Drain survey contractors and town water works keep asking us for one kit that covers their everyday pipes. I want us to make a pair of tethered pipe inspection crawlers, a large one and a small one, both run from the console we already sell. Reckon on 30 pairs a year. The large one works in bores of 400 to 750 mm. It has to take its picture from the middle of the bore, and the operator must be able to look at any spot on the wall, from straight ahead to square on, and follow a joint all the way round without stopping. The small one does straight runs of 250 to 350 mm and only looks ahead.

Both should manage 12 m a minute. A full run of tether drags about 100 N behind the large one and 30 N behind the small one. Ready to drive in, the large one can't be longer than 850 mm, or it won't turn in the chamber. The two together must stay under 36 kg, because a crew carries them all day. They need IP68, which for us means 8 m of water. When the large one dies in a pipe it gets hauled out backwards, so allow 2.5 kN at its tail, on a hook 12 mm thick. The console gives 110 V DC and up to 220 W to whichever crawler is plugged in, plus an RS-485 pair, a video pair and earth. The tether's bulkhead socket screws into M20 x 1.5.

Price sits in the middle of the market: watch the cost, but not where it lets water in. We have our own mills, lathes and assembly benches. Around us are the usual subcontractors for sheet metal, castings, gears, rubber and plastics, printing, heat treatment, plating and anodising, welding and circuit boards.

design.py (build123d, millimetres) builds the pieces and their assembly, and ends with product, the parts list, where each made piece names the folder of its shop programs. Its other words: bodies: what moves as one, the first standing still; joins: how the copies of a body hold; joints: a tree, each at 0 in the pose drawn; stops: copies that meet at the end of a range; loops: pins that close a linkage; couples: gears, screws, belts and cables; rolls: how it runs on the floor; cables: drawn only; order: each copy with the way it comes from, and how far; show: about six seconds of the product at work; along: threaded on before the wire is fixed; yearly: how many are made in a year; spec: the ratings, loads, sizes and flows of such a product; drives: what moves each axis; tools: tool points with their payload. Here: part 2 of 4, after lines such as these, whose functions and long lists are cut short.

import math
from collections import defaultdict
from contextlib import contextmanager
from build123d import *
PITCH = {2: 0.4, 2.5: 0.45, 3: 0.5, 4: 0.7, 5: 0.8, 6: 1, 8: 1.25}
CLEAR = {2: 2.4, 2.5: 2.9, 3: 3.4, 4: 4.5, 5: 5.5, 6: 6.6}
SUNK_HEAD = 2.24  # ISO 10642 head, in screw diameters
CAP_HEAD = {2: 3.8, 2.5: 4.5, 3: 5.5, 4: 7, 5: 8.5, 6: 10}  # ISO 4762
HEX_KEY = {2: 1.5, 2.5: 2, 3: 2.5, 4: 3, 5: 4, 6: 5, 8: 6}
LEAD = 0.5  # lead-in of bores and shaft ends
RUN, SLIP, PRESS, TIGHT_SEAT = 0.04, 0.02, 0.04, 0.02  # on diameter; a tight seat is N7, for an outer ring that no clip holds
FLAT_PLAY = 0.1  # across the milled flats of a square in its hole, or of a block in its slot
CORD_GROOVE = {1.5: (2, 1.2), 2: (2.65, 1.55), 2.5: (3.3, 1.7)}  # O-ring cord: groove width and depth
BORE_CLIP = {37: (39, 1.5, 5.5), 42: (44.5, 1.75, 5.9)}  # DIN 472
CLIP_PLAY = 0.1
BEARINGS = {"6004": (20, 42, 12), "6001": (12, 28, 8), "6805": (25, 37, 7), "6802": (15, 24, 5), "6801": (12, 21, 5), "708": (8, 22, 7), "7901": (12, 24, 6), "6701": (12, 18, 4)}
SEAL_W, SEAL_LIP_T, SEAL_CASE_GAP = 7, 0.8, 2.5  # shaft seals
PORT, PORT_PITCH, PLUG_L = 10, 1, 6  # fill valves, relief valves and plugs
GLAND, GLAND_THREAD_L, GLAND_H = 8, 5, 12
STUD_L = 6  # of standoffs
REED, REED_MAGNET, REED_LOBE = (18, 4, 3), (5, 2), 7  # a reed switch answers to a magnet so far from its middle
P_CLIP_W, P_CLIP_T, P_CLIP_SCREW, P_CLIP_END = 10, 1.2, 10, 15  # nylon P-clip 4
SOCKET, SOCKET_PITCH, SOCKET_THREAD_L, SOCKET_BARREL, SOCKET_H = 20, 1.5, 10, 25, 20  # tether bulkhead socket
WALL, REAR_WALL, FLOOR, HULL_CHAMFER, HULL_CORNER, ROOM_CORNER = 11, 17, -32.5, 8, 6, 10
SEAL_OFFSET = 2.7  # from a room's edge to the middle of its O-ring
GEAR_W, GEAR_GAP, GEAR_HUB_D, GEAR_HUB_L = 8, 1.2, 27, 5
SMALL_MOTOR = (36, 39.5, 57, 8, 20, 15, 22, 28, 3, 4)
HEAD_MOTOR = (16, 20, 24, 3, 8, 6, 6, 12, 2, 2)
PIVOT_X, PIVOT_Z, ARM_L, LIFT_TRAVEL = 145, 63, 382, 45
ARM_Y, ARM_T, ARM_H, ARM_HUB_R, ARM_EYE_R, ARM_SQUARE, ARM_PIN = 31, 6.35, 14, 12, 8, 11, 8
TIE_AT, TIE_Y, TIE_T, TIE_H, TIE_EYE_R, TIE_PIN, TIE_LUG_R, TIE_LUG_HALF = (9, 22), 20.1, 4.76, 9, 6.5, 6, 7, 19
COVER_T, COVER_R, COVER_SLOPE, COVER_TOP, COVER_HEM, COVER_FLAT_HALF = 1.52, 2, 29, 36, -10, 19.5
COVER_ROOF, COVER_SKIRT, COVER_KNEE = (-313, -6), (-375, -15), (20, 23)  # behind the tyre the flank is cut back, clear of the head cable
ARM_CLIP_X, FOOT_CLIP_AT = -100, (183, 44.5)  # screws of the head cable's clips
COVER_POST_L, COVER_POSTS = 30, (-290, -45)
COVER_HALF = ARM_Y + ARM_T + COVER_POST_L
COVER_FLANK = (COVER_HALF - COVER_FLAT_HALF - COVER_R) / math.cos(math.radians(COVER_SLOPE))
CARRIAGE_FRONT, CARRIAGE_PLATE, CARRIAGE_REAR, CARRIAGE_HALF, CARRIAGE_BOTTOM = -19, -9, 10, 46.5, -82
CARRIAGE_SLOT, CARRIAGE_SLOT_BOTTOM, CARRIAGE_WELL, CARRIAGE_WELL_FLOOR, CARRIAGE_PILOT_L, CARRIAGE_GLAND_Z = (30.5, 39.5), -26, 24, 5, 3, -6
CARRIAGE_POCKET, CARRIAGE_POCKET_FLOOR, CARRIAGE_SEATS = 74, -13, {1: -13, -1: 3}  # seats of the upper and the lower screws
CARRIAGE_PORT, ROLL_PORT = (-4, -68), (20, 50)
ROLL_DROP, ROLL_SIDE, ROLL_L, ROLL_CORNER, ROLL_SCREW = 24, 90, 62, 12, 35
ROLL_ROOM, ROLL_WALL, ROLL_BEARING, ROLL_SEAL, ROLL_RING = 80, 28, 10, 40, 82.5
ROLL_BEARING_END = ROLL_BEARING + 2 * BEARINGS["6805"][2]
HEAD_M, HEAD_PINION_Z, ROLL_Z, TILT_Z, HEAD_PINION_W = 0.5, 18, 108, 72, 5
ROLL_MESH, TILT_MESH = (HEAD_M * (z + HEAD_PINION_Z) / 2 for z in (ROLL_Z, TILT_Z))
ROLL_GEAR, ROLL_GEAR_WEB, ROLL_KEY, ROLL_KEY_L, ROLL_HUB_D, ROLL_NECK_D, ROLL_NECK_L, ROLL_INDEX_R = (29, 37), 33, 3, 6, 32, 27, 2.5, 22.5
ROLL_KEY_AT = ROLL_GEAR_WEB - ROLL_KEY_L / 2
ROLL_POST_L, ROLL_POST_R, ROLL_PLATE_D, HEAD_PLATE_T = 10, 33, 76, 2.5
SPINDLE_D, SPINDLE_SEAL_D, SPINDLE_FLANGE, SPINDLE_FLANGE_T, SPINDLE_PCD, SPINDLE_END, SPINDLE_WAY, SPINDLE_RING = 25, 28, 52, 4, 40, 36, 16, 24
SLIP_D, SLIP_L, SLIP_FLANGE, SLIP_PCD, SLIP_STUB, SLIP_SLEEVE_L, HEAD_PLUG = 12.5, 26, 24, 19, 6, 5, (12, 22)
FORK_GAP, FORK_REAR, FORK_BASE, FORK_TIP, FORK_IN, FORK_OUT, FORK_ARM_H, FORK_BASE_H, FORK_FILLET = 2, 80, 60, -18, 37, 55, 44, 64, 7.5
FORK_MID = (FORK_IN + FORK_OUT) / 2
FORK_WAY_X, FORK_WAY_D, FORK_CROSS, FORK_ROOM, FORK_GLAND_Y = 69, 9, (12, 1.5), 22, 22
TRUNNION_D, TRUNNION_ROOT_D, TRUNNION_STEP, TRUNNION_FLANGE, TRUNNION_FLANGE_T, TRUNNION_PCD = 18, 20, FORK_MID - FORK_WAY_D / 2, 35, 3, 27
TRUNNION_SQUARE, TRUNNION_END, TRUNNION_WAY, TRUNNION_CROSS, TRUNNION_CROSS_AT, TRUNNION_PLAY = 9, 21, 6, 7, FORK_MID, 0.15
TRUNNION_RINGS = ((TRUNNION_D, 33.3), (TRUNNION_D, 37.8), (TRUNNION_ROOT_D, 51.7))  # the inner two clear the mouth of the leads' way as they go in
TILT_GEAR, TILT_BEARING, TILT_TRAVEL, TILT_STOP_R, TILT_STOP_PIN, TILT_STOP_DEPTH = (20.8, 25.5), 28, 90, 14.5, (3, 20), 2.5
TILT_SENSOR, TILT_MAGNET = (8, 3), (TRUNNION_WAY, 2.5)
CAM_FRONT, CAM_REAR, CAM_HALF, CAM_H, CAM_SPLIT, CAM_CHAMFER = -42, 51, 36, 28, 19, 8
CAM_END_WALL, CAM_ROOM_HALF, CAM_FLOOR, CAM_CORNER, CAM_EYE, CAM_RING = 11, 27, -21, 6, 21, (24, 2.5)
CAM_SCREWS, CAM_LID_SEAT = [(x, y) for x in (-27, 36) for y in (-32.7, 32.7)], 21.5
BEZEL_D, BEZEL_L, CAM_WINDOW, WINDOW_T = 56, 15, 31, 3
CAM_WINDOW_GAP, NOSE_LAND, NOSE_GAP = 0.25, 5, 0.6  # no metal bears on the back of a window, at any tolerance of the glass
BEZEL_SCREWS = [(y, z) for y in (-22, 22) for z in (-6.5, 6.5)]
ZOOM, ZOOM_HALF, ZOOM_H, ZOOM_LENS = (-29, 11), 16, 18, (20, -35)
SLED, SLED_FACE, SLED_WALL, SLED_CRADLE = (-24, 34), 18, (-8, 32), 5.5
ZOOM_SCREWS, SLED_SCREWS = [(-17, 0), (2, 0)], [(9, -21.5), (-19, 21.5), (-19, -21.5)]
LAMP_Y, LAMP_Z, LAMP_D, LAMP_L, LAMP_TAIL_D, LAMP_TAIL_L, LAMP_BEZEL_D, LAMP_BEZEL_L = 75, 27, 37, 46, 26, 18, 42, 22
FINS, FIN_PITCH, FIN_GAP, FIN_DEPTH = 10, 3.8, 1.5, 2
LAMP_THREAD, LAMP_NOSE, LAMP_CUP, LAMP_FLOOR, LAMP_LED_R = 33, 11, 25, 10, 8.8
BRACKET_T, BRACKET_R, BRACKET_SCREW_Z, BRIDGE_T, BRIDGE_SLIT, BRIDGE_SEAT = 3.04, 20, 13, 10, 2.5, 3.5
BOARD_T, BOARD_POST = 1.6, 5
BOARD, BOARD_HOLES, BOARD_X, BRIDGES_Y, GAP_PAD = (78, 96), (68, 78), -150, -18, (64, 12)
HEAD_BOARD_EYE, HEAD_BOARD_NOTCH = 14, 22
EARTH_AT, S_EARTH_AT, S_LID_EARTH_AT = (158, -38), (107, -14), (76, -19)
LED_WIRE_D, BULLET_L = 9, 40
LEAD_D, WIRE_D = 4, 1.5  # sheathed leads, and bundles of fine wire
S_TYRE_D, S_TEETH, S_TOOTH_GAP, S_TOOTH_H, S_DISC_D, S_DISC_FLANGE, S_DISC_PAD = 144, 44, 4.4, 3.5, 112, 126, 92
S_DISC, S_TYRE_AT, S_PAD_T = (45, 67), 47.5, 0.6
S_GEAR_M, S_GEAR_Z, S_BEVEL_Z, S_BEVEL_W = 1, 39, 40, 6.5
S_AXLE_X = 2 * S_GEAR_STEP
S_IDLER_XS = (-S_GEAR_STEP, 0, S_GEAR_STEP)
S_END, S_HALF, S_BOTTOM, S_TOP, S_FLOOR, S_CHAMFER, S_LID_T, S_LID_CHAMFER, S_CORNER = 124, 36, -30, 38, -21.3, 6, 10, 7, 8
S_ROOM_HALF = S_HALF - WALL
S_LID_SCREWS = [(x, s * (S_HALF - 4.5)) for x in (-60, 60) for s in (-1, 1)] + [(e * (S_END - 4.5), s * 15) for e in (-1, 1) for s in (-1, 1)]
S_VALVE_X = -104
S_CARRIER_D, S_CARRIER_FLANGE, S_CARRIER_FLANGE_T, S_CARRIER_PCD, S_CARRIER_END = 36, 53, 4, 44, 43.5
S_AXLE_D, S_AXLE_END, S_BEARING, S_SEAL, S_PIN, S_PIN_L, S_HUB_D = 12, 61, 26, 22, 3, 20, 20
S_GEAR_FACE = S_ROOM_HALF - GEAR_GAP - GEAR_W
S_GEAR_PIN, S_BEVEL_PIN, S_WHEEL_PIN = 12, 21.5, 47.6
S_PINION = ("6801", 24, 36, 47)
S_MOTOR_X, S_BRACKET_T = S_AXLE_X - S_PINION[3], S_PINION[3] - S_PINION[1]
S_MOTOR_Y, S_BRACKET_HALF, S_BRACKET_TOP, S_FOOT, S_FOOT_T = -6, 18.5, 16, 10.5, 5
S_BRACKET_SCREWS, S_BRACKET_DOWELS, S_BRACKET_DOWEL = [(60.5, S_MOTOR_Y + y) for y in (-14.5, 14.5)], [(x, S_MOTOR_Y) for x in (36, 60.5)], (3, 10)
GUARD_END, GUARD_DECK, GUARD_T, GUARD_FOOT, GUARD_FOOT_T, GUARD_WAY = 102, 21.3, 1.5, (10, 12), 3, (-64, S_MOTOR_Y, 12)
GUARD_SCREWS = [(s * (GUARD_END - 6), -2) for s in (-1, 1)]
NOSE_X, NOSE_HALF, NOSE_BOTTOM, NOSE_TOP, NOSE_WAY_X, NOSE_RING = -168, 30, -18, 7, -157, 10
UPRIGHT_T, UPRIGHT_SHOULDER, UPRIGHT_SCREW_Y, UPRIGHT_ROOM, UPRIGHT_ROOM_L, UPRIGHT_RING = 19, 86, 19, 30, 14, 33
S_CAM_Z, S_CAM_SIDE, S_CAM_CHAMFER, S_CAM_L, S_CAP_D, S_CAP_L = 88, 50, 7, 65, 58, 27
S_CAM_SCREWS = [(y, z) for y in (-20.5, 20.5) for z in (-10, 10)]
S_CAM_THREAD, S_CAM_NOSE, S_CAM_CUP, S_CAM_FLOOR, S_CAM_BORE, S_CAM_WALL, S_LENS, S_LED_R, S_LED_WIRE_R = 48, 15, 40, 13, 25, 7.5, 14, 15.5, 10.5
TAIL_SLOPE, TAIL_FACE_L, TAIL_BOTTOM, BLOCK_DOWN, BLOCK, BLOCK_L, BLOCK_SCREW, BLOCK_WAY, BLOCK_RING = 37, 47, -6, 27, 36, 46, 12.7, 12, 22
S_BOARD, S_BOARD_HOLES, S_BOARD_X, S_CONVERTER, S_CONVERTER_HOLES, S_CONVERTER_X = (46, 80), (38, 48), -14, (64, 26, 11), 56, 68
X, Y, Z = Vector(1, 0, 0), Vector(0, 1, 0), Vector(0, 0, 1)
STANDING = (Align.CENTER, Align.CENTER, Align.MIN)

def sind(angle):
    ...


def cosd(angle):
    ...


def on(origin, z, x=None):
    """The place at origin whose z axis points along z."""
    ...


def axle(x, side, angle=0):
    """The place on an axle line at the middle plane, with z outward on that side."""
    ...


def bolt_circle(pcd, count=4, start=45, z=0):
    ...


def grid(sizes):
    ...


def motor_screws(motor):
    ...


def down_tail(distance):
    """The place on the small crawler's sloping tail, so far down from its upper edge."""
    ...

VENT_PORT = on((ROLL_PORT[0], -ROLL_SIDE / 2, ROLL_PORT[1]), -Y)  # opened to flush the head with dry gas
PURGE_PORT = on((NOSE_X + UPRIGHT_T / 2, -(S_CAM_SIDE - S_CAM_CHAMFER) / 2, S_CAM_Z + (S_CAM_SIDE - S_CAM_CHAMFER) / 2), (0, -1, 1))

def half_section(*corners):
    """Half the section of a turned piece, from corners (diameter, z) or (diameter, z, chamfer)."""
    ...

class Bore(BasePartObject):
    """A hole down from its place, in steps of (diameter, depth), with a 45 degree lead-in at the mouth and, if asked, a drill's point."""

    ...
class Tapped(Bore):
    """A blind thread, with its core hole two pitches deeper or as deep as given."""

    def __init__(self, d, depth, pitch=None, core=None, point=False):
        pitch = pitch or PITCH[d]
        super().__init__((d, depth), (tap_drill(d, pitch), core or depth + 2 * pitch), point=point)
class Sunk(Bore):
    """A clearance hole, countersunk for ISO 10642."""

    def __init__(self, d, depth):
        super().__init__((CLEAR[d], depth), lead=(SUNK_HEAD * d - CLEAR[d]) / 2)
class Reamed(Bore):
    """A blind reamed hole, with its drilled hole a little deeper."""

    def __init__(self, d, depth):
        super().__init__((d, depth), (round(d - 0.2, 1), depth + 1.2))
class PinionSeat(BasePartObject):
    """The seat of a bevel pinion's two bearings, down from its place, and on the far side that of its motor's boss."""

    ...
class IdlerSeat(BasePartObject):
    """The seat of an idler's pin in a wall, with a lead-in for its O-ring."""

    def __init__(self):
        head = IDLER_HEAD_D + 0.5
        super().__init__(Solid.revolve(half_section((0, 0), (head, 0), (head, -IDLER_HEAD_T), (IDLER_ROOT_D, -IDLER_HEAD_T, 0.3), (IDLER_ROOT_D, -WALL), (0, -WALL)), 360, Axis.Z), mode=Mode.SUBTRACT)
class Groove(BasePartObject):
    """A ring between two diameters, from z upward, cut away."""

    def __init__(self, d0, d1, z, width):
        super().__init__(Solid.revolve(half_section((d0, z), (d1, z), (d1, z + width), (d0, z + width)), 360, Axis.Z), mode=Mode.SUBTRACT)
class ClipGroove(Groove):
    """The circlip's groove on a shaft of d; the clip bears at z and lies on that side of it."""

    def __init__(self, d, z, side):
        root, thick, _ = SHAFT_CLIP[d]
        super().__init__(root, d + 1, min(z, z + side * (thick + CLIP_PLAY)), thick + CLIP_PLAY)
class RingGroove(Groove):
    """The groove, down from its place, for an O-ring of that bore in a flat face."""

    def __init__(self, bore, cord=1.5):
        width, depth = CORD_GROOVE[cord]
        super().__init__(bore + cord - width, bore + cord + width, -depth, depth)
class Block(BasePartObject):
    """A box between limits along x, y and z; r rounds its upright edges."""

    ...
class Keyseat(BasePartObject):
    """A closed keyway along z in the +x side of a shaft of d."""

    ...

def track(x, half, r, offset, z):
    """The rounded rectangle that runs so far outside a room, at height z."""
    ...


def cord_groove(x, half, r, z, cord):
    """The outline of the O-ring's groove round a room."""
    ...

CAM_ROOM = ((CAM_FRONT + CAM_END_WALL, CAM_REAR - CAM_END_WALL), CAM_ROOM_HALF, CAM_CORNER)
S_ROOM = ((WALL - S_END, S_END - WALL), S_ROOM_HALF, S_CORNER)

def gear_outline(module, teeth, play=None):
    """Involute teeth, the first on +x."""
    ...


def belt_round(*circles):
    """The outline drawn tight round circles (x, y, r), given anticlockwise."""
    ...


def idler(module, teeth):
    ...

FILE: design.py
def link_outline(high, rear_r, front_r):
    with BuildSketch() as outline:
        with Locations((-ARM_L / 2, 0)):
            Rectangle(ARM_L, high)
        Circle(rear_r)
        with Locations((-ARM_L, 0)):
            Circle(front_r)
        fillet([v for v in outline.vertices() if abs(abs(v.Y) - high / 2) < 0.01], 6)
    return outline.sketch.face()


def make_lift_arm():
    with BuildPart() as arm:
        extrude(link_outline(ARM_H, ARM_HUB_R, ARM_EYE_R), ARM_T, dir=Z)
        Block(ARM_SQUARE / 2, ARM_SQUARE / 2, (0, ARM_T), mode=Mode.SUBTRACT)
        with Locations((-ARM_L, 0, ARM_T)):
            Bore((ARM_PIN + 2, ARM_T))
        with Locations(*[(x, 0, ARM_T) for x in (*COVER_POSTS, ARM_CLIP_X)]):
            Bore((4, ARM_T))
    return arm.part


def make_tie_rod():
    with BuildPart() as rod:
        extrude(link_outline(TIE_H, TIE_EYE_R, TIE_EYE_R), TIE_T, dir=Z)
        with Locations((0, 0, TIE_T), (-ARM_L, 0, TIE_T)):
            Bore((TIE_PIN + 2, TIE_T))
    return rod.part


def cover_flank():
    """The outline of a flank: along the cover, and down its slope."""
    return [(COVER_ROOF[0], 0), (COVER_ROOF[1], 0), COVER_KNEE, (COVER_SKIRT[1], COVER_FLANK), (COVER_SKIRT[0], COVER_FLANK)]


def cover_bends():
    """The middles of the upper and the lower bend, across and high."""
    upper = Vector(0, COVER_FLAT_HALF, COVER_TOP - COVER_T - COVER_R)
    return upper, upper + Vector(0, cosd(COVER_SLOPE), -sind(COVER_SLOPE)) * COVER_FLANK


def make_cover():  # origin on the lift's axis
    upper, lower = cover_bends()
    out = Vector(0, sind(COVER_SLOPE), cosd(COVER_SLOPE))
    with BuildPart() as cover:
        Block(COVER_ROOF, (0, COVER_FLAT_HALF), (COVER_TOP - COVER_T, COVER_TOP))
        for middle, span, start, angle in ((upper, COVER_ROOF, Z, COVER_SLOPE), (lower, COVER_SKIRT, out, 90 - COVER_SLOPE)):
            edge = [middle + X * x + start * r for x, r in ((span[0], COVER_R), (span[1], COVER_R), (span[1], COVER_R + COVER_T), (span[0], COVER_R + COVER_T))]
            revolve(Face(Wire.make_polygon(edge)), Axis(middle, -X), angle)
        with BuildSketch(Plane(upper + out * COVER_R, x_dir=X, z_dir=out)):
            Polygon(*cover_flank(), align=None)
        extrude(amount=COVER_T)
        Block(COVER_SKIRT, (COVER_HALF, COVER_HALF + COVER_T), (COVER_HEM, lower.Z))
        with Locations(*[on((x, COVER_HALF + COVER_T, 0), Y) for x in COVER_POSTS]):
            Bore((CLEAR[4], COVER_T))
        mirror(about=Plane.XZ)
    return cover.part


# ================================================================ Large crawler: head

def carriage_port(side):
    return on((CARRIAGE_PORT[0], side * CARRIAGE_HALF, CARRIAGE_PORT[1]), Y * side)


def make_carriage():
    top = ROLL_SIDE / 2 - ROLL_DROP
    with BuildPart() as carriage:
        with BuildSketch(Plane.XZ) as side:
            Polygon((CARRIAGE_FRONT, CARRIAGE_BOTTOM), (CARRIAGE_REAR, CARRIAGE_BOTTOM), (CARRIAGE_REAR, CARRIAGE_REAR), (CARRIAGE_PLATE, CARRIAGE_REAR), (CARRIAGE_PLATE, top), (CARRIAGE_FRONT, top), align=None)
            fillet(side.vertices().group_by(Axis.Y)[0] + side.vertices().group_by(Axis.X)[-1].sort_by(Axis.Y)[-1:], 9)
            fillet(side.vertices().filter_by_position(Axis.X, CARRIAGE_PLATE, CARRIAGE_PLATE).sort_by(Axis.Y)[0], FORK_FILLET)
        extrude(amount=CARRIAGE_HALF, both=True)
        lug = belt_round((CARRIAGE_FRONT + 1, 0, 1), (CARRIAGE_REAR - 1, CARRIAGE_REAR - 9, 1), (*TIE_AT, TIE_LUG_R), (CARRIAGE_FRONT + 1, top - 1, 1))
        extrude(Plane.XZ * lug, TIE_LUG_HALF, both=True)
        for s in (-1, 1):
            with Locations(on((0, 0, 0), X, Y)):
                Block((s * CARRIAGE_SLOT[0], s * CARRIAGE_SLOT[1]), (CARRIAGE_SLOT_BOTTOM, top + 5), (CARRIAGE_PLATE, CARRIAGE_REAR), 4.2, Mode.SUBTRACT)
            with Locations(on((0, s * CARRIAGE_HALF, 0), Y * s)):
                Bore((ARM_PIN, CARRIAGE_HALF - CARRIAGE_SLOT[0]))
            with Locations(on((0, s * CARRIAGE_SLOT[0], 0), Y * s)):
                Tapped(6, 12.5)
            with Locations(on((TIE_AT[0], s * TIE_LUG_HALF, TIE_AT[1]), Y * s)):
                Tapped(5, 11)
            with Locations(carriage_port(s)):
                Tapped(PORT, 9, PORT_PITCH, CARRIAGE_HALF)  # the two ports meet in the bottom of the well
        with BuildSketch(Plane((CARRIAGE_FRONT, 0, -ROLL_DROP), x_dir=Z, z_dir=-X)):
            Circle((ROLL_ROOM - 0.1) / 2)  # pilot of the roll housing
        extrude(amount=CARRIAGE_PILOT_L)
        Block((CARRIAGE_FRONT - CARRIAGE_PILOT_L, CARRIAGE_FRONT), CARRIAGE_WELL / 2, (CARRIAGE_BOTTOM, -ROLL_DROP), mode=Mode.SUBTRACT)  # the pilot is open where the roll motor passes
        with BuildSketch(Plane((CARRIAGE_WELL_FLOOR, 0, -ROLL_DROP), x_dir=Z, z_dir=-X)):
            with Locations((-3.3, 0)):
                SlotOverall(ROLL_ROOM - 5.6, CARRIAGE_WELL)  # room for the roll motor and the leads
        extrude(amount=CARRIAGE_WELL_FLOOR - CARRIAGE_FRONT + CARRIAGE_PILOT_L, mode=Mode.SUBTRACT)
        with Locations(on((CARRIAGE_FRONT - CARRIAGE_PILOT_L, 0, -ROLL_DROP), -X)):
            Bore((CARRIAGE_POCKET, CARRIAGE_POCKET_FLOOR - CARRIAGE_FRONT + CARRIAGE_PILOT_L))  # room for the head board's plugs
        with Locations(on((CARRIAGE_REAR, 0, CARRIAGE_GLAND_Z), X)):
            Bore((GLAND, CARRIAGE_REAR - CARRIAGE_WELL_FLOOR))
        for level, seat in CARRIAGE_SEATS.items():
            with Locations(*[on((CARRIAGE_REAR, s * ROLL_SCREW, level * ROLL_SCREW - ROLL_DROP), X) for s in (-1, 1)]):
                Bore((7.6, CARRIAGE_REAR - seat), (CLEAR[4], CARRIAGE_REAR - CARRIAGE_FRONT))
    return carriage.part


def make_roll_housing():  # z runs rearward from its front; the motor lies on +x
    seat = BEARINGS["6805"][1]
    root, thick, _ = BORE_CLIP[seat]
    with BuildPart() as housing:
        Block(ROLL_SIDE / 2, ROLL_SIDE / 2, (0, ROLL_L), ROLL_CORNER)
        with Locations(on((0, 0, 0), -Z)):
            Bore((ROLL_SEAL, SEAL_W + LEAD), (seat - 4, ROLL_BEARING), lead=LEAD)
        with Locations((0, 0, ROLL_L)):
            Bore((ROLL_ROOM, ROLL_L - ROLL_WALL), lead=0.3)
            RingGroove(ROLL_RING)
            with Locations(*grid((2 * ROLL_SCREW,) * 2)):
                Tapped(4, 10)
        with Locations((0, 0, ROLL_WALL)):
            Bore((seat, ROLL_WALL - ROLL_BEARING), lead=LEAD)
            with Locations(*bolt_circle(2 * ROLL_POST_R, 3, 60)):
                Tapped(3, 7)
        Groove(seat - 1, root, ROLL_BEARING_END, thick + CLIP_PLAY)
        with Locations(VENT_PORT):
            Tapped(8, 8.5, core=ROLL_SIDE / 2 - ROLL_PORT[0])
    return housing.part


def make_roll_spindle():  # z as in the roll housing
    front = -FORK_GAP - SPINDLE_FLANGE_T
    with BuildPart() as spindle:
        revolve(half_section((SPINDLE_WAY, front, 1), (SPINDLE_FLANGE - RUN, front, LEAD), (SPINDLE_FLANGE - RUN, -FORK_GAP), (SPINDLE_SEAL_D, -FORK_GAP), (SPINDLE_SEAL_D, ROLL_BEARING, LEAD), (SPINDLE_D, ROLL_BEARING),
                             (SPINDLE_D, SPINDLE_END, LEAD), (SPINDLE_WAY, SPINDLE_END, 1)), Axis.Z)
        ClipGroove(SPINDLE_D, ROLL_GEAR_WEB, 1)
        Keyseat(SPINDLE_D, ROLL_KEY_AT, ROLL_KEY_L, ROLL_KEY, 1.8)
        with Locations(on((0, 0, front), -Z)):
            RingGroove(SPINDLE_RING)
        with Locations(*bolt_circle(SPINDLE_PCD, z=-FORK_GAP)):
            Sunk(4, SPINDLE_FLANGE_T)
    return spindle.part


def make_roll_gear():  # its neck passes inside the lugs of the bearings' circlip
    hub = ROLL_BEARING_END + ROLL_NECK_L
    with BuildPart() as gear:
        extrude(Pos(0, 0, ROLL_GEAR[0]) * gear_outline(HEAD_M, ROLL_Z), ROLL_GEAR[1] - ROLL_GEAR[0], dir=Z)
        revolve(half_section((0, ROLL_BEARING_END), (ROLL_NECK_D, ROLL_BEARING_END), (ROLL_NECK_D, hub), (ROLL_HUB_D, hub), (ROLL_HUB_D, ROLL_GEAR[0]), (0, ROLL_GEAR[0])), Axis.Z)
        with Locations((0, 0, ROLL_GEAR[1])):
            Bore((SPINDLE_D + 12, ROLL_GEAR[1] - ROLL_GEAR_WEB), (SPINDLE_D + SLIP, ROLL_GEAR[1] - ROLL_BEARING_END))
        Block((0, SPINDLE_D / 2 + 1.4), ROLL_KEY / 2, (ROLL_BEARING_END, ROLL_GEAR[1]), mode=Mode.SUBTRACT)
        with Locations((-ROLL_INDEX_R, 0, ROLL_GEAR[1])):
            Bore((REED_MAGNET[0] + 0.1, REED_MAGNET[1]))  # the index magnet, at the top when the camera is upright
    return gear.part


def make_roll_plate():
    with BuildPart() as plate:
        Cylinder(ROLL_PLATE_D / 2, HEAD_PLATE_T, align=STANDING)
        with Locations(on((0, 0, 0), -Z)):
            Bore((HEAD_PLUG[0] + 1, HEAD_PLATE_T))
            with Locations(*bolt_circle(SLIP_PCD, 3, 60)):
                Bore((2.5, HEAD_PLATE_T))
            with Locations(*bolt_circle(2 * ROLL_POST_R, 3, 60)):
                Bore((CLEAR[3], HEAD_PLATE_T))
            with Locations((ROLL_MESH, 0)):
                Bore((HEAD_MOTOR[6], HEAD_PLATE_T))
                with Locations(*motor_screws(HEAD_MOTOR)):
                    Sunk(2, HEAD_PLATE_T)
    return plate.part


def fork_ways():
    """The drilled ways of the leads: place, thread, pitch, thread length, depth."""
    ways = [(on((FORK_WAY_X, FORK_OUT, 0), Y), *FORK_CROSS, PLUG_L + 2.5, FORK_OUT + FORK_MID + 2), (on((FORK_REAR, -FORK_MID, 0), X), PORT, PORT_PITCH, PLUG_L + 1.5, FORK_REAR - TRUNNION_ROOT_D / 4)]
    return ways + [(place, GLAND, PITCH[GLAND], GLAND_THREAD_L + 3, FORK_BASE_H / 2) for place in fork_glands()]


def fork_glands():
    return [on((FORK_WAY_X, s * FORK_GLAND_Y, up * FORK_BASE_H / 2), Z * up) for up in (1, -1) for s in (-1, 1)]


def make_fork():
    with BuildPart() as fork:
        Block((FORK_TIP, FORK_REAR), FORK_OUT, FORK_ARM_H / 2)
        Block((FORK_TIP - 20, FORK_BASE), FORK_IN, FORK_ARM_H / 2, FORK_FILLET, Mode.SUBTRACT)
        Block((FORK_BASE, FORK_REAR), FORK_IN + 8, FORK_BASE_H / 2, 3)
        for side in (-1, 1):
            with Locations(on((0, side * FORK_OUT, 0), Y * side)):
                Bore((TRUNNION_ROOT_D, FORK_OUT - TRUNNION_STEP), lead=0.8)
                with Locations((0, 0, TRUNNION_STEP - FORK_OUT)):
                    Bore((TRUNNION_D, TRUNNION_STEP - FORK_IN), lead=0.8)
                with Locations(*bolt_circle(TRUNNION_PCD)):
                    Tapped(3, 6)
            with Locations(*[on((FORK_TIP, side * FORK_MID, z), -X) for z in (-BRACKET_SCREW_Z, BRACKET_SCREW_Z)]):
                Tapped(4, 8.5)
        with Locations(on((TILT_STOP_R, FORK_OUT, 0), Y)):
            Bore((TILT_STOP_PIN[0], FORK_OUT - FORK_IN))
        with Locations(on((FORK_REAR, 0, 0), X)):
            Bore((SPINDLE_FLANGE, SPINDLE_FLANGE_T), (FORK_ROOM, FORK_REAR - FORK_BASE - 3), lead=LEAD)
            with Locations(*bolt_circle(SPINDLE_PCD, z=-SPINDLE_FLANGE_T)):
                Tapped(4, 9.5)
        for place, thread, pitch, length, depth in fork_ways():
            with Locations(place):
                Tapped(thread, length, pitch, depth, point=thread != GLAND)
    return fork.part


def make_trunnion():  # z outward from the camera's middle; the leads are fed round the corner through its plugged end
    journal, d, root, top = BEARINGS["6701"][0] - SLIP, TRUNNION_D - RUN, TRUNNION_ROOT_D - RUN, FORK_OUT + TRUNNION_FLANGE_T
    shoulder, step = TILT_BEARING + BEARINGS["6701"][2] + TRUNNION_PLAY, TRUNNION_STEP + 0.3
    with BuildPart() as trunnion:
        revolve(half_section((TRUNNION_WAY + 0.1, TRUNNION_END), (journal, TRUNNION_END, 2), (journal, shoulder), (journal + 1.7, shoulder), (journal + 1.7, shoulder + 0.3), (d, shoulder + 0.3, 0.3),
                             (d, step), (root, step, 0.3), (root, FORK_OUT), (TRUNNION_FLANGE, FORK_OUT), (TRUNNION_FLANGE, top, LEAD), (TRUNNION_WAY + 0.1, top)), Axis.Z)
        for land, z in TRUNNION_RINGS:
            Groove(land - 2.5, land, z, CORD_GROOVE[1.5][0])
        with BuildSketch(Plane.XY.offset(TRUNNION_END)):
            Circle(journal)
            Rectangle(TRUNNION_SQUARE - FLAT_PLAY, TRUNNION_SQUARE - FLAT_PLAY, mode=Mode.SUBTRACT)
        extrude(amount=TILT_GEAR[1] - TRUNNION_END, mode=Mode.SUBTRACT)
        with Locations(on((TRUNNION_ROOT_D / 2, 0, TRUNNION_CROSS_AT), X)):
            Bore((TRUNNION_CROSS, TRUNNION_ROOT_D / 2))
        with Locations((0, 0, top)):
            Tapped(PORT, PLUG_L + 1.5, PORT_PITCH)
            with Locations(*bolt_circle(TRUNNION_PCD)):
                Sunk(3, TRUNNION_FLANGE_T)
    return trunnion.part


def make_tilt_gear():
    wide = TILT_GEAR[1] - TILT_GEAR[0]
    with BuildPart() as gear:
        extrude(gear_outline(HEAD_M, TILT_Z), wide, dir=Z)
        Block(TRUNNION_SQUARE / 2, TRUNNION_SQUARE / 2, (0, wide), mode=Mode.SUBTRACT)
    return gear.part


def make_camera_body():
    with BuildPart() as body:
        Block((CAM_FRONT, CAM_REAR), CAM_HALF, (-CAM_H, CAM_SPLIT))
        chamfer(body.edges().filter_by(Axis.X).group_by(Axis.Z)[0], CAM_CHAMFER)
        Block(*CAM_ROOM[:2], (CAM_FLOOR, CAM_SPLIT), CAM_CORNER, Mode.SUBTRACT)
        extrude(cord_groove(*CAM_ROOM, CAM_SPLIT, 1.5), CORD_GROOVE[1.5][1], dir=-Z, mode=Mode.SUBTRACT)
        with Locations(*[(x, y, CAM_SPLIT) for x, y in CAM_SCREWS]):
            Tapped(3, 7)
        with Locations(*[(x, y, CAM_FLOOR) for x, y in SLED_SCREWS]):
            Tapped(2.5, 4.5, core=5.3)
        with Locations(*[on((0, s * CAM_HALF, 0), Y * s) for s in (-1, 1)]):
            Bore((TRUNNION_D + SLIP, CAM_HALF - TILT_BEARING), (TRUNNION_D - 2.5, CAM_HALF - CAM_ROOM_HALF), lead=LEAD)
        with BuildSketch(Plane((0, CAM_HALF, 0), x_dir=X, z_dir=Y)):  # the fork's stop pin runs in it
            SlotArc(Edge.make_circle(TILT_STOP_R, start_angle=-TILT_TRAVEL, end_angle=TILT_TRAVEL), TILT_STOP_PIN[0] + 0.2)
        extrude(amount=-TILT_STOP_DEPTH, mode=Mode.SUBTRACT)
        with Locations(on((CAM_FRONT, 0, 0), -X)):
            Bore((CAM_EYE, CAM_END_WALL))
            RingGroove(*CAM_RING)
            with Locations(*BEZEL_SCREWS):
                Tapped(3, 7)
    return body.part


def make_camera_lid():
    with BuildPart() as lid:
        Block((CAM_FRONT, CAM_REAR), CAM_HALF, (CAM_SPLIT, CAM_H))
        chamfer(lid.edges().filter_by(Axis.X).group_by(Axis.Z)[-1], CAM_CHAMFER)
        with Locations(*[(x, y, CAM_H) for x, y in CAM_SCREWS]):
            Bore((7, CAM_H - CAM_LID_SEAT), (CLEAR[3], CAM_H - CAM_SPLIT))
    return lid.part


def make_camera_sled():
    with BuildPart() as sled:
        Block(SLED, 25, (CAM_FLOOR, -ZOOM_H), 3)
        Block(SLED_CRADLE, (SLED_FACE + HEAD_PLATE_T, CAM_HALF), (CAM_FLOOR, -ZOOM_H), 2.1, Mode.SUBTRACT)  # cradles the tilt gear until the trunnion picks it up
        Block(SLED_WALL, (SLED_FACE, SLED_FACE + HEAD_PLATE_T), (CAM_FLOOR, 10))  # keeps that gear on its square
        with Locations(on((0, SLED_FACE + HEAD_PLATE_T, 0), Y)):
            Bore((TILT_SENSOR[0] + 0.1, HEAD_PLATE_T))
        with Locations(on((TILT_MESH, SLED_FACE + HEAD_PLATE_T, 0), Y)):
            Bore((HEAD_MOTOR[6], HEAD_PLATE_T))
            with Locations(*motor_screws(HEAD_MOTOR)):
                Sunk(2, HEAD_PLATE_T)
        with Locations(*[on((x, y, CAM_FLOOR), -Z) for x, y in ZOOM_SCREWS]):
            Sunk(3, -ZOOM_H - CAM_FLOOR)
        with Locations(*[(x, y, -ZOOM_H) for x, y in SLED_SCREWS]):
            Bore((CLEAR[2.5], -ZOOM_H - CAM_FLOOR))
    return sled.part


def make_camera_bezel():  # z forward from the camera's face
    seat = WINDOW_T + CAM_WINDOW_GAP
    with BuildPart() as bezel:
        revolve(half_section((CAM_WINDOW + 0.2, 0), (BEZEL_D, 0, LEAD), (BEZEL_D, BEZEL_L, 2), (CAM_WINDOW + 5, BEZEL_L), (CAM_WINDOW - 5, WINDOW_T + 2), (CAM_WINDOW - 5, seat), (CAM_WINDOW + 0.2, seat)), Axis.Z)
        with Locations(*[(y, z, BEZEL_L) for y, z in BEZEL_SCREWS]):
            Bore((6, 5), (CLEAR[3], BEZEL_L))
    return bezel.part


def nose_ring(thread, nose):
    """The bore of the O-ring that seals such a nose in its cap, and where its groove begins."""
    return thread - 4.5, 1 - nose - NOSE_LAND


def window_nose(thread, nose, cup, floor):
    """Corners of a threaded nose that carries an LED board and, on a land before the thread, the cap's O-ring; z = 0 at its root."""
    land, (root, groove), lip = thread - 2, nose_ring(thread, nose), -nose - NOSE_LAND
    flank = groove + CORD_GROOVE[1.5][0]
    return [(cup, -floor), (cup, lip), (land, lip, 0.3), (land, groove), (root + 0.2, groove), (root + 0.2, flank), (land, flank), (land, -nose), (thread, -nose, 0.7), (thread, 0)]


def window_cap(d, start, length, thread, nose):
    """The cap that screws on such a nose; its window is bonded in, and the O-ring seals in its bore however far it goes on."""
    seat, bore = -nose - NOSE_LAND - NOSE_GAP - WINDOW_T, thread - 1.9
    with BuildPart() as cap:
        revolve(half_section((thread, start, LEAD), (d, start, 1), (d, -length, 2), (thread, -length), (thread - 6, seat - 1.5), (thread - 6, seat), (bore, seat), (bore, -nose - 1, 0.45), (thread, -nose - 1)), Axis.Z)
        Groove(thread - 1, thread + 0.4, -nose - 1, 2.5)  # thread relief
    return cap.part


def make_lamp_body():  # z rearward from the bracket
    end = LAMP_L + LAMP_TAIL_L
    with BuildPart() as lamp:
        revolve(half_section(*window_nose(LAMP_THREAD, LAMP_NOSE, LAMP_CUP, LAMP_FLOOR), (LAMP_D, 0), (LAMP_D, LAMP_L, LEAD), (LAMP_TAIL_D - RUN, LAMP_L), (LAMP_TAIL_D - RUN, end, 3), (0, end), (0, -LAMP_FLOOR)), Axis.Z)
        Groove(LAMP_THREAD - 1.6, LAMP_THREAD + 1, -BRACKET_T - 1, 2)  # thread relief
        for k in range(FINS):
            Groove(LAMP_D - 2 * FIN_DEPTH, LAMP_D + 1, 5 + k * FIN_PITCH, FIN_GAP)
        with Locations(on((0, 0, -LAMP_FLOOR), -Z)):
            Bore((LED_WIRE_D, LAMP_L))
            with Locations(*bolt_circle(2 * LAMP_LED_R, 2, 0)):
                Tapped(2, 5.2)
        with Locations((0, 0, end)):
            Tapped(GLAND, GLAND_THREAD_L + 3, core=end - LAMP_L + LAMP_FLOOR)
    return lamp.part


def make_lamp_bezel():
    return window_cap(LAMP_BEZEL_D, -BRACKET_T, LAMP_BEZEL_L, LAMP_THREAD, LAMP_NOSE)


def bracket_outline():
    root = FORK_IN + 5 - LAMP_Y
    return belt_round((0, -LAMP_Z, BRACKET_R), (0, LAMP_Z, BRACKET_R), (root, FORK_ARM_H / 2 - 4, 4), (root, 4 - FORK_ARM_H / 2, 4))


def make_lamp_bracket():  # origin between its lamps, x outward
    with BuildPart() as bracket:
        extrude(bracket_outline(), BRACKET_T, dir=Z)
        with Locations((0, -LAMP_Z, BRACKET_T), (0, LAMP_Z, BRACKET_T)):
            Bore((LAMP_THREAD + 0.4, BRACKET_T))
        with Locations(*[(FORK_MID - LAMP_Y, z, BRACKET_T) for z in (-BRACKET_SCREW_Z, BRACKET_SCREW_Z)]):
            Bore((CLEAR[4], BRACKET_T))
    return bracket.part


def make_lamp_bridge():  # one screw across its slit clamps both lamps
    with BuildPart() as bridge:
        with BuildSketch():
            SlotCenterToCenter(2 * LAMP_Z, LAMP_D)
            Rectangle(2 * LAMP_Z, BRIDGE_SLIT, mode=Mode.SUBTRACT)
        extrude(amount=BRIDGE_T)
        with Locations((-LAMP_Z, 0, BRIDGE_T), (LAMP_Z, 0, BRIDGE_T)):
            Bore((LAMP_TAIL_D, BRIDGE_T), lead=LEAD)
        for side, seat, d in ((1, BRIDGE_SEAT, CLEAR[3]), (-1, 2 * BRIDGE_SEAT, 3)):
            with Locations(on((0, side * LAMP_D / 2, BRIDGE_T / 2), Y * side)):
                Bore((6, seat), (d, LAMP_D / 2))
    return bridge.part


# ================================================================ Boards

def plain_board(size, holes):
    with BuildPart() as board:
        Block(size[0] / 2, size[1] / 2, (0, BOARD_T))
        with Locations(*[(x, y, BOARD_T) for x, y in grid(holes)]):
            Bore((3.2, BOARD_T))
    return board.part


def make_drive_board():
    return plain_board(BOARD, BOARD_HOLES)


def make_small_board():
    return plain_board(S_BOARD, S_BOARD_HOLES)


def make_head_board():
    with BuildPart() as board:
        Cylinder(ROLL_PLATE_D / 2, BOARD_T, align=STANDING)
        Hole(HEAD_BOARD_EYE / 2)
        with Locations((ROLL_MESH, 0, BOARD_T)):
            Bore((HEAD_BOARD_NOTCH, BOARD_T))
        with Locations(*bolt_circle(2 * ROLL_POST_R, 3, 60, BOARD_T)):
            Bore((3.2, BOARD_T))
    return board.part


def led_board(cup, radius, eye):
    with BuildPart() as board:
        Cylinder(cup / 2 - 0.3, BOARD_T, align=STANDING)
        with Locations(*bolt_circle(2 * radius, 2, 0, BOARD_T)):
            Bore((2.2, BOARD_T))
        if eye:
            Hole(eye / 2)
    return board.part


def make_lamp_board():
    return led_board(LAMP_CUP, LAMP_LED_R, 0)


def make_led_ring():
    return led_board(S_CAM_CUP, S_LED_R, S_LENS + 1)

# ================================================================ Small crawler

def tail_holes():
    return [down_tail(BLOCK_DOWN) * Pos(x, y) for x, y in grid((2 * BLOCK_SCREW,) * 2)]


def make_small_body():
    tip = down_tail(TAIL_FACE_L).position
    with BuildPart() as body:
        Block(S_END, S_HALF, (S_BOTTOM, S_TOP))
        chamfer(body.edges().filter_by(Axis.X).group_by(Axis.Z)[0], S_CHAMFER)
        Block((NOSE_X, -S_END), NOSE_HALF, (NOSE_BOTTOM, NOSE_TOP))
        with BuildSketch(Plane.XZ):
            Polygon((S_END, TAIL_BOTTOM), (tip.X, TAIL_BOTTOM), (tip.X, tip.Z), (S_END, S_TOP), align=None)
        extrude(amount=S_HALF, both=True)
        with BuildSketch(Plane.XY.offset(NOSE_BOTTOM)):  # the cutter's fillets at the root of the nose
            with Locations((-S_END - 3, 0)):
                Rectangle(6, 2 * S_HALF)
            with Locations(*[(-S_END - 6, s * S_HALF) for s in (-1, 1)]):
                Circle(6, mode=Mode.SUBTRACT)
        extrude(amount=NOSE_TOP - NOSE_BOTTOM)
        Block(*S_ROOM[:2], (S_FLOOR, S_TOP), S_CORNER, Mode.SUBTRACT)
        extrude(cord_groove(*S_ROOM, S_TOP, 1.5), CORD_GROOVE[1.5][1], dir=-Z, mode=Mode.SUBTRACT)
        with Locations(*[(x, y, S_TOP) for x, y in S_LID_SCREWS]):
            Tapped(3, 8)
        with Locations(*[(x, y, S_FLOOR) for x, y in S_BRACKET_SCREWS + GUARD_SCREWS]):
            Tapped(3, 5.9, core=6.8)
        with Locations(*[(x, y, S_FLOOR) for x, y in S_BRACKET_DOWELS]):
            Bore((S_BRACKET_DOWEL[0] + SLIP, S_BRACKET_DOWEL[1] - S_FOOT_T + 1))
        with Locations((*S_EARTH_AT, S_FLOOR)):
            Tapped(4, 5.5, core=6.7)
        with Locations(*[axle(x, side) * Pos(0, 0, S_HALF) for x in (-S_AXLE_X, S_AXLE_X) for side in (-1, 1)]):
            Bore((S_CARRIER_D, WALL), lead=0.8)
            with Locations(*bolt_circle(S_CARRIER_PCD)):
                Tapped(3, 7)
        with Locations(*[axle(x, 1) * Pos(0, 0, S_HALF) for x in S_IDLER_XS]):
            IdlerSeat()
        with Locations(on((NOSE_X, 0, (NOSE_BOTTOM + NOSE_TOP) / 2), -X)):
            Tapped(PORT, PLUG_L + 1.5, PORT_PITCH, WALL - S_END - NOSE_X)  # way of the camera's lead
        with Locations((NOSE_WAY_X, 0, NOSE_TOP)):
            Bore((6, (NOSE_TOP - NOSE_BOTTOM) / 2))
            RingGroove(NOSE_RING)
        with Locations(*[on((NOSE_X + UPRIGHT_T / 2, s * UPRIGHT_SCREW_Y, NOSE_BOTTOM), -Z) for s in (-1, 1)]):
            Bore((9.5, 5), (CLEAR[5], NOSE_TOP - NOSE_BOTTOM))
        with Locations(down_tail(BLOCK_DOWN)):
            Bore((BLOCK_WAY, 42))
        with Locations(*tail_holes()):
            Tapped(4, 9.5)
    return body.part


def small_lid_screws():
    """The M3 threads under the small lid: board and converter."""
    return [(S_BOARD_X + x, y) for y, x in grid(S_BOARD_HOLES)] + [(S_CONVERTER_X + s * S_CONVERTER_HOLES / 2, 0) for s in (-1, 1)]


def make_small_lid():
    with BuildPart() as lid:
        Block(S_END, S_HALF, (0, S_LID_T))
        chamfer(lid.edges().filter_by(Axis.X).group_by(Axis.Z)[-1], S_LID_CHAMFER)
        with Locations(*[(x, y, S_LID_T) for x, y in S_LID_SCREWS]):
            Bore((6, S_LID_T - 3), (CLEAR[3], S_LID_T))
        with Locations((S_VALVE_X, 0, S_LID_T)):
            Bore((PORT, S_LID_T))
        with Locations(*[on((x, y, 0), -Z) for x, y in small_lid_screws()]):
            Tapped(3, 7)
        with Locations(on((*S_LID_EARTH_AT, 0), -Z)):
            Tapped(4, 6)
    return lid.part


def make_small_carrier():
    seat, wide = BEARINGS["6001"][1] - TIGHT_SEAT, BEARINGS["6001"][2]
    flange, seal = S_HALF + S_CARRIER_FLANGE_T, S_CARRIER_END - SEAL_W - LEAD
    with BuildPart() as carrier:
        revolve(half_section((seat, S_ROOM_HALF, LEAD), (S_CARRIER_D - RUN, S_ROOM_HALF, 0.8), (S_CARRIER_D - RUN, S_HALF), (S_CARRIER_FLANGE, S_HALF, LEAD), (S_CARRIER_FLANGE, flange, LEAD), (S_CARRIER_D - 4, flange),
                             (S_CARRIER_D - 4, S_CARRIER_END, 1), (S_SEAL, S_CARRIER_END, LEAD), (S_SEAL, seal), (S_SEAL - 2, seal), (S_SEAL - 2, S_BEARING + wide), (seat, S_BEARING + wide)), Axis.Z)
        Groove(S_CARRIER_D - 2.5, S_CARRIER_D, S_HALF - 4.5, CORD_GROOVE[1.5][0])
        with Locations(*bolt_circle(S_CARRIER_PCD, z=flange)):
            Sunk(3, S_CARRIER_FLANGE_T)
    return carrier.part


def small_axle_pins():
    return -S_WHEEL_PIN, -S_BEVEL_PIN, S_GEAR_PIN, S_WHEEL_PIN


def make_small_axle():  # z toward the spur gears
    with BuildPart() as shaft:
        revolve(half_section((0, -S_AXLE_END), (S_AXLE_D - SLIP, -S_AXLE_END, 0.8), (S_AXLE_D - SLIP, S_AXLE_END, 0.8), (0, S_AXLE_END)), Axis.Z)
        for side in (-1, 1):
            ClipGroove(S_AXLE_D, side * S_BEARING, -side)
            with Locations(on((0, 0, side * S_AXLE_END), Z * side)):
                Tapped(5, 7)
        with Locations(*[on((0, S_AXLE_D / 2, z), Y) for z in small_axle_pins()]):
            Bore((S_PIN, S_AXLE_D))
    return shaft.part


def make_small_axle_gear():
    start = S_GEAR_PIN - 4
    with BuildPart() as gear:
        extrude(Pos(0, 0, S_GEAR_FACE) * gear_outline(S_GEAR_M, S_GEAR_Z), GEAR_W, dir=Z)
        revolve(half_section((0, start), (S_HUB_D, start, LEAD), (S_HUB_D, S_GEAR_FACE - 1), (S_HUB_D + 2, S_GEAR_FACE), (0, S_GEAR_FACE)), Axis.Z)
        with Locations(on((0, 0, start), -Z)):
            Bore((S_AXLE_D, S_GEAR_FACE + GEAR_W - start), lead=LEAD)
        with Locations(on((0, S_HUB_D / 2, S_GEAR_PIN), Y)):
            Bore((S_PIN, S_HUB_D))
    return gear.part


def make_small_idler():
    return idler(S_GEAR_M, S_GEAR_Z)


def make_small_bracket():  # origin at the motor's face
    with BuildPart() as bracket:
        Block((0, S_BRACKET_T), S_BRACKET_HALF, (S_FLOOR, S_BRACKET_TOP))
        Block((0, S_BRACKET_T + S_FOOT), S_BRACKET_HALF, (S_FLOOR, S_FLOOR + S_FOOT_T))
        with Locations(on((S_BRACKET_T, 0, 0), X)):
            PinionSeat(S_PINION, SMALL_MOTOR)
            with Locations(*motor_screws(SMALL_MOTOR)):
                Bore((CLEAR[3], S_BRACKET_T))
        with Locations(*[(x - S_MOTOR_X, y - S_MOTOR_Y, S_FLOOR + S_FOOT_T) for x, y in S_BRACKET_SCREWS]):
            Bore((CLEAR[3], S_FOOT_T))
        with Locations(*[on((x - S_MOTOR_X, y - S_MOTOR_Y, S_FLOOR), -Z) for x, y in S_BRACKET_DOWELS]):
            Reamed(S_BRACKET_DOWEL[0], S_FOOT_T)
    return bracket.part


def make_gear_guard():  # parts the gears from the board and all leads
    half, top, (foot_l, foot_w) = S_ROOM_HALF - 0.5, GUARD_DECK + GUARD_T, GUARD_FOOT
    with BuildPart() as guard:
        Block(GUARD_END, half, (S_FLOOR, top))
        Block(GUARD_END - GUARD_T, half, (S_FLOOR, GUARD_DECK), mode=Mode.SUBTRACT)
        for x, y in GUARD_SCREWS:
            Block((math.copysign(GUARD_END - foot_l, x), math.copysign(GUARD_END, x)), (y - foot_w / 2, y + foot_w / 2), (S_FLOOR, S_FLOOR + GUARD_FOOT_T))
        with Locations(*[(x, y, top) for x, y in GUARD_SCREWS]):
            Bore((7, GUARD_T), (CLEAR[3], top - S_FLOOR))
        with Locations((*GUARD_WAY[:2], top)):
            Bore((GUARD_WAY[2], GUARD_T))  # way of the motor's lead
    return guard.part


def make_wheel_disc():
    back, face = S_DISC
    with BuildPart() as disc:
        revolve(half_section((0, back), (S_DISC_FLANGE, back, LEAD), (S_DISC_FLANGE, S_TYRE_AT), (S_DISC_D, S_TYRE_AT), (S_DISC_D, face, 1), (S_DISC_PAD, face), (S_DISC_PAD, face + S_PAD_T), (0, face + S_PAD_T)), Axis.Z)
        with Locations(on((0, 0, back), -Z)):
            Bore((S_AXLE_D, S_AXLE_END - back), lead=LEAD)
        with BuildSketch(Plane.XY.offset(back)):
            SlotOverall(S_PIN_L + 4, S_PIN + 0.1, rotation=90)  # takes the axle's cross pin
        extrude(amount=S_WHEEL_PIN + S_PIN / 2 + 0.4 - back, mode=Mode.SUBTRACT)
        with Locations((0, 0, face + S_PAD_T)):
            Sunk(5, face + S_PAD_T - S_AXLE_END)
    return disc.part


def make_toothed_tyre():
    crown, seat, side = S_TYRE_D / 2, S_DISC_D / 2 + 0.05, S_DISC[1] - 0.5
    with BuildPart() as tyre:
        with BuildSketch(Plane.XZ):
            with BuildLine():
                Polyline((crown - 9, side), (seat, side), (seat, S_TYRE_AT), (crown, S_TYRE_AT), (crown - 0.1, side - 11))
                RadiusArc((crown - 0.1, side - 11), (crown - 9, side), -12)
            make_face()
        revolve(axis=Axis.Z)
        with BuildSketch(Plane.XZ, mode=Mode.PRIVATE) as gap:
            Polygon((crown - S_TOOTH_H, S_TYRE_AT), (crown + 2, S_TYRE_AT), (crown + 2, side + 1), (crown - 14, side + 1), (crown - 6.5, side - 5.5), (crown - S_TOOTH_H - 0.2, side - 11), align=None)
        cutter = extrude(gap.sketch, S_TOOTH_GAP / 2, both=True, mode=Mode.PRIVATE)
        with PolarLocations(0, S_TEETH, 180 / S_TEETH):
            add(cutter, mode=Mode.SUBTRACT)
    return tyre.part


def camera_section():
    with BuildSketch() as section:
        Rectangle(S_CAM_SIDE, S_CAM_SIDE)
        chamfer(section.vertices(), S_CAM_CHAMFER)
    return section.sketch.face()


def make_upright():
    with BuildPart() as upright:
        with BuildSketch(Plane.YZ.offset(NOSE_X)) as outline:
            with Locations((0, (NOSE_TOP + UPRIGHT_SHOULDER) / 2)):
                Rectangle(2 * NOSE_HALF, UPRIGHT_SHOULDER - NOSE_TOP)
            with Locations((0, S_CAM_Z)):
                add(camera_section())
            fillet([v for v in outline.vertices() if abs(v.Y - UPRIGHT_SHOULDER) < 0.01 and abs(v.X) < NOSE_HALF - 1], 4.2)
        extrude(amount=UPRIGHT_T)
        with Locations(on((NOSE_X, 0, S_CAM_Z), -X)):
            Bore((UPRIGHT_ROOM, UPRIGHT_ROOM_L), lead=LEAD)
            RingGroove(UPRIGHT_RING)
        with Locations(*[on((NOSE_X + UPRIGHT_T, y, S_CAM_Z + z), X) for y, z in S_CAM_SCREWS]):
            Bore((6, 6), (CLEAR[3], UPRIGHT_T))
        with Locations(on((NOSE_WAY_X, 0, NOSE_TOP), -Z)):
            Bore((9, S_CAM_Z - NOSE_TOP - 10), point=True)  # way of the camera's lead
        with Locations(*[on((NOSE_X + UPRIGHT_T / 2, s * UPRIGHT_SCREW_Y, NOSE_TOP), -Z) for s in (-1, 1)]):
            Tapped(5, 12)
        with Locations(PURGE_PORT):
            Tapped(8, 9, core=18)
    return upright.part


def make_small_camera_housing():  # z rearward from the root of its nose
    with BuildPart() as housing:
        extrude(camera_section(), S_CAM_L, dir=Z)
        revolve(half_section(*window_nose(S_CAM_THREAD, S_CAM_NOSE, S_CAM_CUP, S_CAM_FLOOR), (0, 0), (0, -S_CAM_FLOOR)), Axis.Z)
        revolve(half_section((0, S_CAM_L), (UPRIGHT_ROOM - RUN, S_CAM_L), (UPRIGHT_ROOM - RUN, S_CAM_L + 3, LEAD), (0, S_CAM_L + 3)), Axis.Z)
        Groove(S_CAM_THREAD - 1.6, S_CAM_THREAD + 1, -2, 2)  # thread relief
        with Locations((0, 0, S_CAM_L + 3)):
            Bore((S_CAM_BORE, S_CAM_L + 3 + S_CAM_WALL), (S_LENS, S_CAM_L + 3 + S_CAM_FLOOR))
        with Locations(*[(y, z, S_CAM_L) for y, z in S_CAM_SCREWS]):
            Tapped(3, 8)
        with Locations(on((0, 0, -S_CAM_FLOOR), -Z)):
            with Locations(*bolt_circle(2 * S_LED_R, 2, 0)):
                Tapped(2, 5.2)
            with Locations((0, S_LED_WIRE_R)):
                Bore((5, S_CAM_FLOOR - S_CAM_WALL))
    return housing.part


def make_small_camera_cap():
    return window_cap(S_CAP_D, 0, S_CAP_L, S_CAM_THREAD, S_CAM_NOSE)


def make_socket_block():
    with BuildPart() as block:
        Block(BLOCK / 2, BLOCK / 2, (0, BLOCK_L), 2)
        with Locations((0, 0, BLOCK_L)):
            Tapped(SOCKET, SOCKET_THREAD_L + 2.5, SOCKET_PITCH, BLOCK_L)
            with Locations(*grid((2 * BLOCK_SCREW,) * 2)):
                Bore((7.6, 4), (CLEAR[4], BLOCK_L))
        with Locations(on((0, 0, 0), -Z)):
            RingGroove(BLOCK_RING)
    return block.part


# ================================================================ Bought pieces

def key_socket(across, top, depth):
    """A hexagon socket, to be cut away."""
    with BuildSketch(Plane.XY.offset(top)) as socket:
        RegularPolygon(across / 2, 6, major_radius=False)
    return Solid.extrude(socket.sketch.face(), -Z * depth)


def hexagon(across, z0, z1):
    return key_socket(across, z1, z1 - z0)


def make_cap_screw(d, length):
    with BuildPart() as screw:
        revolve(half_section((0, -length), (d, -length, 0.1 * d), (d, 0), (CAP_HEAD[d], 0), (CAP_HEAD[d], d, 0.1 * d), (0, d)), Axis.Z)
        add(key_socket(HEX_KEY[d], d, 0.55 * d), mode=Mode.SUBTRACT)
    return screw.part


def make_button_screw(d, length):
    rim, high = {4: 3.8, 6: 5.25}[d], 0.55 * d
    with BuildPart() as screw:
        with BuildSketch(Plane.XZ):
            with BuildLine():
                Polyline((0.4 * rim, high), (0, high), (0, -length), (0.4 * d, -length), (d / 2, 0.1 * d - length), (d / 2, 0), (rim, 0), (rim, 0.15 * high))
                RadiusArc((0.4 * rim, high), (rim, 0.15 * high), 1.1 * rim)
            make_face()
        revolve(axis=Axis.Z)
        add(key_socket(HEX_KEY[d - 1], high, 0.33 * d), mode=Mode.SUBTRACT)
    return screw.part


def make_sunk_screw(d, length):
    with BuildPart() as screw:
        revolve(half_section((0, -length), (d, -length, 0.1 * d), (d, (1 - SUNK_HEAD) * d / 2), (SUNK_HEAD * d, 0), (0, 0)), Axis.Z)
        add(key_socket(0.63 * d, 0, 0.4 * d), mode=Mode.SUBTRACT)
    return screw.part


def make_set_screw(d, length):
    with BuildPart() as screw:
        revolve(half_section((0, -length), (d, -length, 0.12 * d), (d, 0), (0, 0)), Axis.Z)
        add(key_socket(d / 2, 0, 0.4 * length), mode=Mode.SUBTRACT)
    return screw.part


def make_shoulder_screw(d, length, thread, thread_l, head, head_h):
    with BuildPart() as screw:
        revolve(half_section((0, -thread_l), (thread, -thread_l, 0.5), (thread, 0), (d - RUN, 0), (d - RUN, length), (head, length), (head, length + head_h, 0.5), (0, length + head_h)), Axis.Z)
        add(key_socket(d / 2, length + head_h, 0.6 * head_h), mode=Mode.SUBTRACT)
    return screw.part


def make_standoff(d, length):
    with BuildPart() as post:
        add(hexagon(CAP_HEAD[d], 0, length))
        revolve(half_section((0, -STUD_L), (d, -STUD_L, 0.3), (d, 0), (0, 0)), Axis.Z)
        with Locations((0, 0, length)):
            Bore((d, min(2 * d, length - 1)))
    return post.part


def make_ring(bore, outside, wide, inner_edge=0, outer_edge=0):
    """A washer, a bearing's ring or, with no bore, a window."""
    with BuildPart() as ring:
        revolve(half_section((bore, 0, inner_edge), (outside, 0, outer_edge), (outside, wide, outer_edge), (bore, wide, inner_edge)), Axis.Z)
    return ring.part


def make_o_ring(bore, cord):
    with BuildPart() as ring:
        Torus((bore + cord) / 2, cord / 2)
    return ring.part


def make_cord_ring(room, cord):
    """An O-ring as it lies in the groove round a room."""
    line = track(*room, SEAL_OFFSET, 0).outer_wire()
    with BuildPart() as ring:
        with BuildSketch(Plane(line @ 0, z_dir=line % 0)):
            Circle(cord / 2)
        sweep(path=line)
    return ring.part


def make_shaft_seal(d, outside):
    """Two PTFE pressure lips clamped back to back in a rubber-covered case, with grease between them: one holds the gas in, the other the water out."""
    root, lip, case = SEAL_W / 2 - 0.5, d + 2 * SEAL_LIP_T, d + 2 * SEAL_CASE_GAP
    half = [(case, root), (d - 0.1, root, 1.3), (d - 0.1, 0.3), (lip, 0.3), (lip, root - SEAL_LIP_T, 0.8), (case, root - SEAL_LIP_T), (case, 0), (outside, 0, 0.5)]
    with BuildPart() as seal:
        revolve(half_section(*half, *[(c[0], SEAL_W - c[1], *c[2:]) for c in reversed(half)]), Axis.Z)
    return seal.part


def make_circlip(groove, thick, lug, side):
    """side is 1 on a shaft and -1 in a bore; the gap lies at -x."""
    r, wide, gap = groove / 2, 0.6 * lug, 0.15 * groove
    with BuildPart() as clip:
        with BuildSketch():
            Circle(max(r, r + side * lug))
            Circle(min(r, r + side * lug), mode=Mode.SUBTRACT)
            with BuildSketch(mode=Mode.PRIVATE) as waist:
                Circle(max(r + side * wide, r + side * (lug + 1)))
                Circle(min(r + side * wide, r + side * (lug + 1)), mode=Mode.SUBTRACT)
                Rectangle(groove, gap + 1.8 * lug, align=(Align.MAX, Align.CENTER), mode=Mode.SUBTRACT)
            add(waist.sketch, mode=Mode.SUBTRACT)
            Rectangle(groove, gap, align=(Align.MAX, Align.CENTER), mode=Mode.SUBTRACT)
            across = gap / 2 + 0.45 * lug
            with Locations(*[(-math.sqrt((r + side * 0.55 * lug) ** 2 - across**2), s * across) for s in (-1, 1)]):
                Circle(0.19 * lug, mode=Mode.SUBTRACT)
        extrude(amount=thick)
    return clip.part


def make_key(wide, length):
    with BuildPart() as key:
        with BuildSketch():
            SlotOverall(length, wide)
        extrude(amount=wide)
    return key.part


def make_flanged_bush(bore, length, flange):
    """z = 0 under the flange."""
    with BuildPart() as bush:
        revolve(half_section((bore, 1 - length), (bore + 2, 1 - length, 0.3), (bore + 2, 0), (flange, 0), (flange, 1), (bore, 1, 0.4)), Axis.Z)
    return bush.part


def make_pin(d, length, bore=0):
    """A dowel or, with a bore, a slotted spring pin."""
    with BuildPart() as pin:
        revolve(half_section((bore, 0), (d, 0, 0.3), (d, length, 0.3), (bore, length)), Axis.Z)
        if bore:
            Block(0.18, (-d, 0), (0, length), mode=Mode.SUBTRACT)
    return pin.part


def make_slab(length, width, height):
    with BuildPart() as slab:
        Block(length / 2, width / 2, (0, height))
    return slab.part


def make_p_clip():
    """Its screw stands on the origin, and its cable runs along y on -x."""
    r = LEAD_D / 2 + P_CLIP_T
    with BuildPart() as clip:
        with BuildSketch(Plane.XZ):
            with Locations((-P_CLIP_SCREW, 0)):
                Rectangle(P_CLIP_END, 2 * P_CLIP_T, align=Align.MIN)  # both legs, drawn shut
            with Locations((-P_CLIP_SCREW, r)):
                Circle(r)
                Circle(LEAD_D / 2, mode=Mode.SUBTRACT)
        extrude(amount=P_CLIP_W / 2, both=True)
        fillet(clip.edges().filter_by(Axis.Z).group_by(Axis.X)[-1], 0.4 * P_CLIP_W)
        Hole(2.2)
    return clip.part
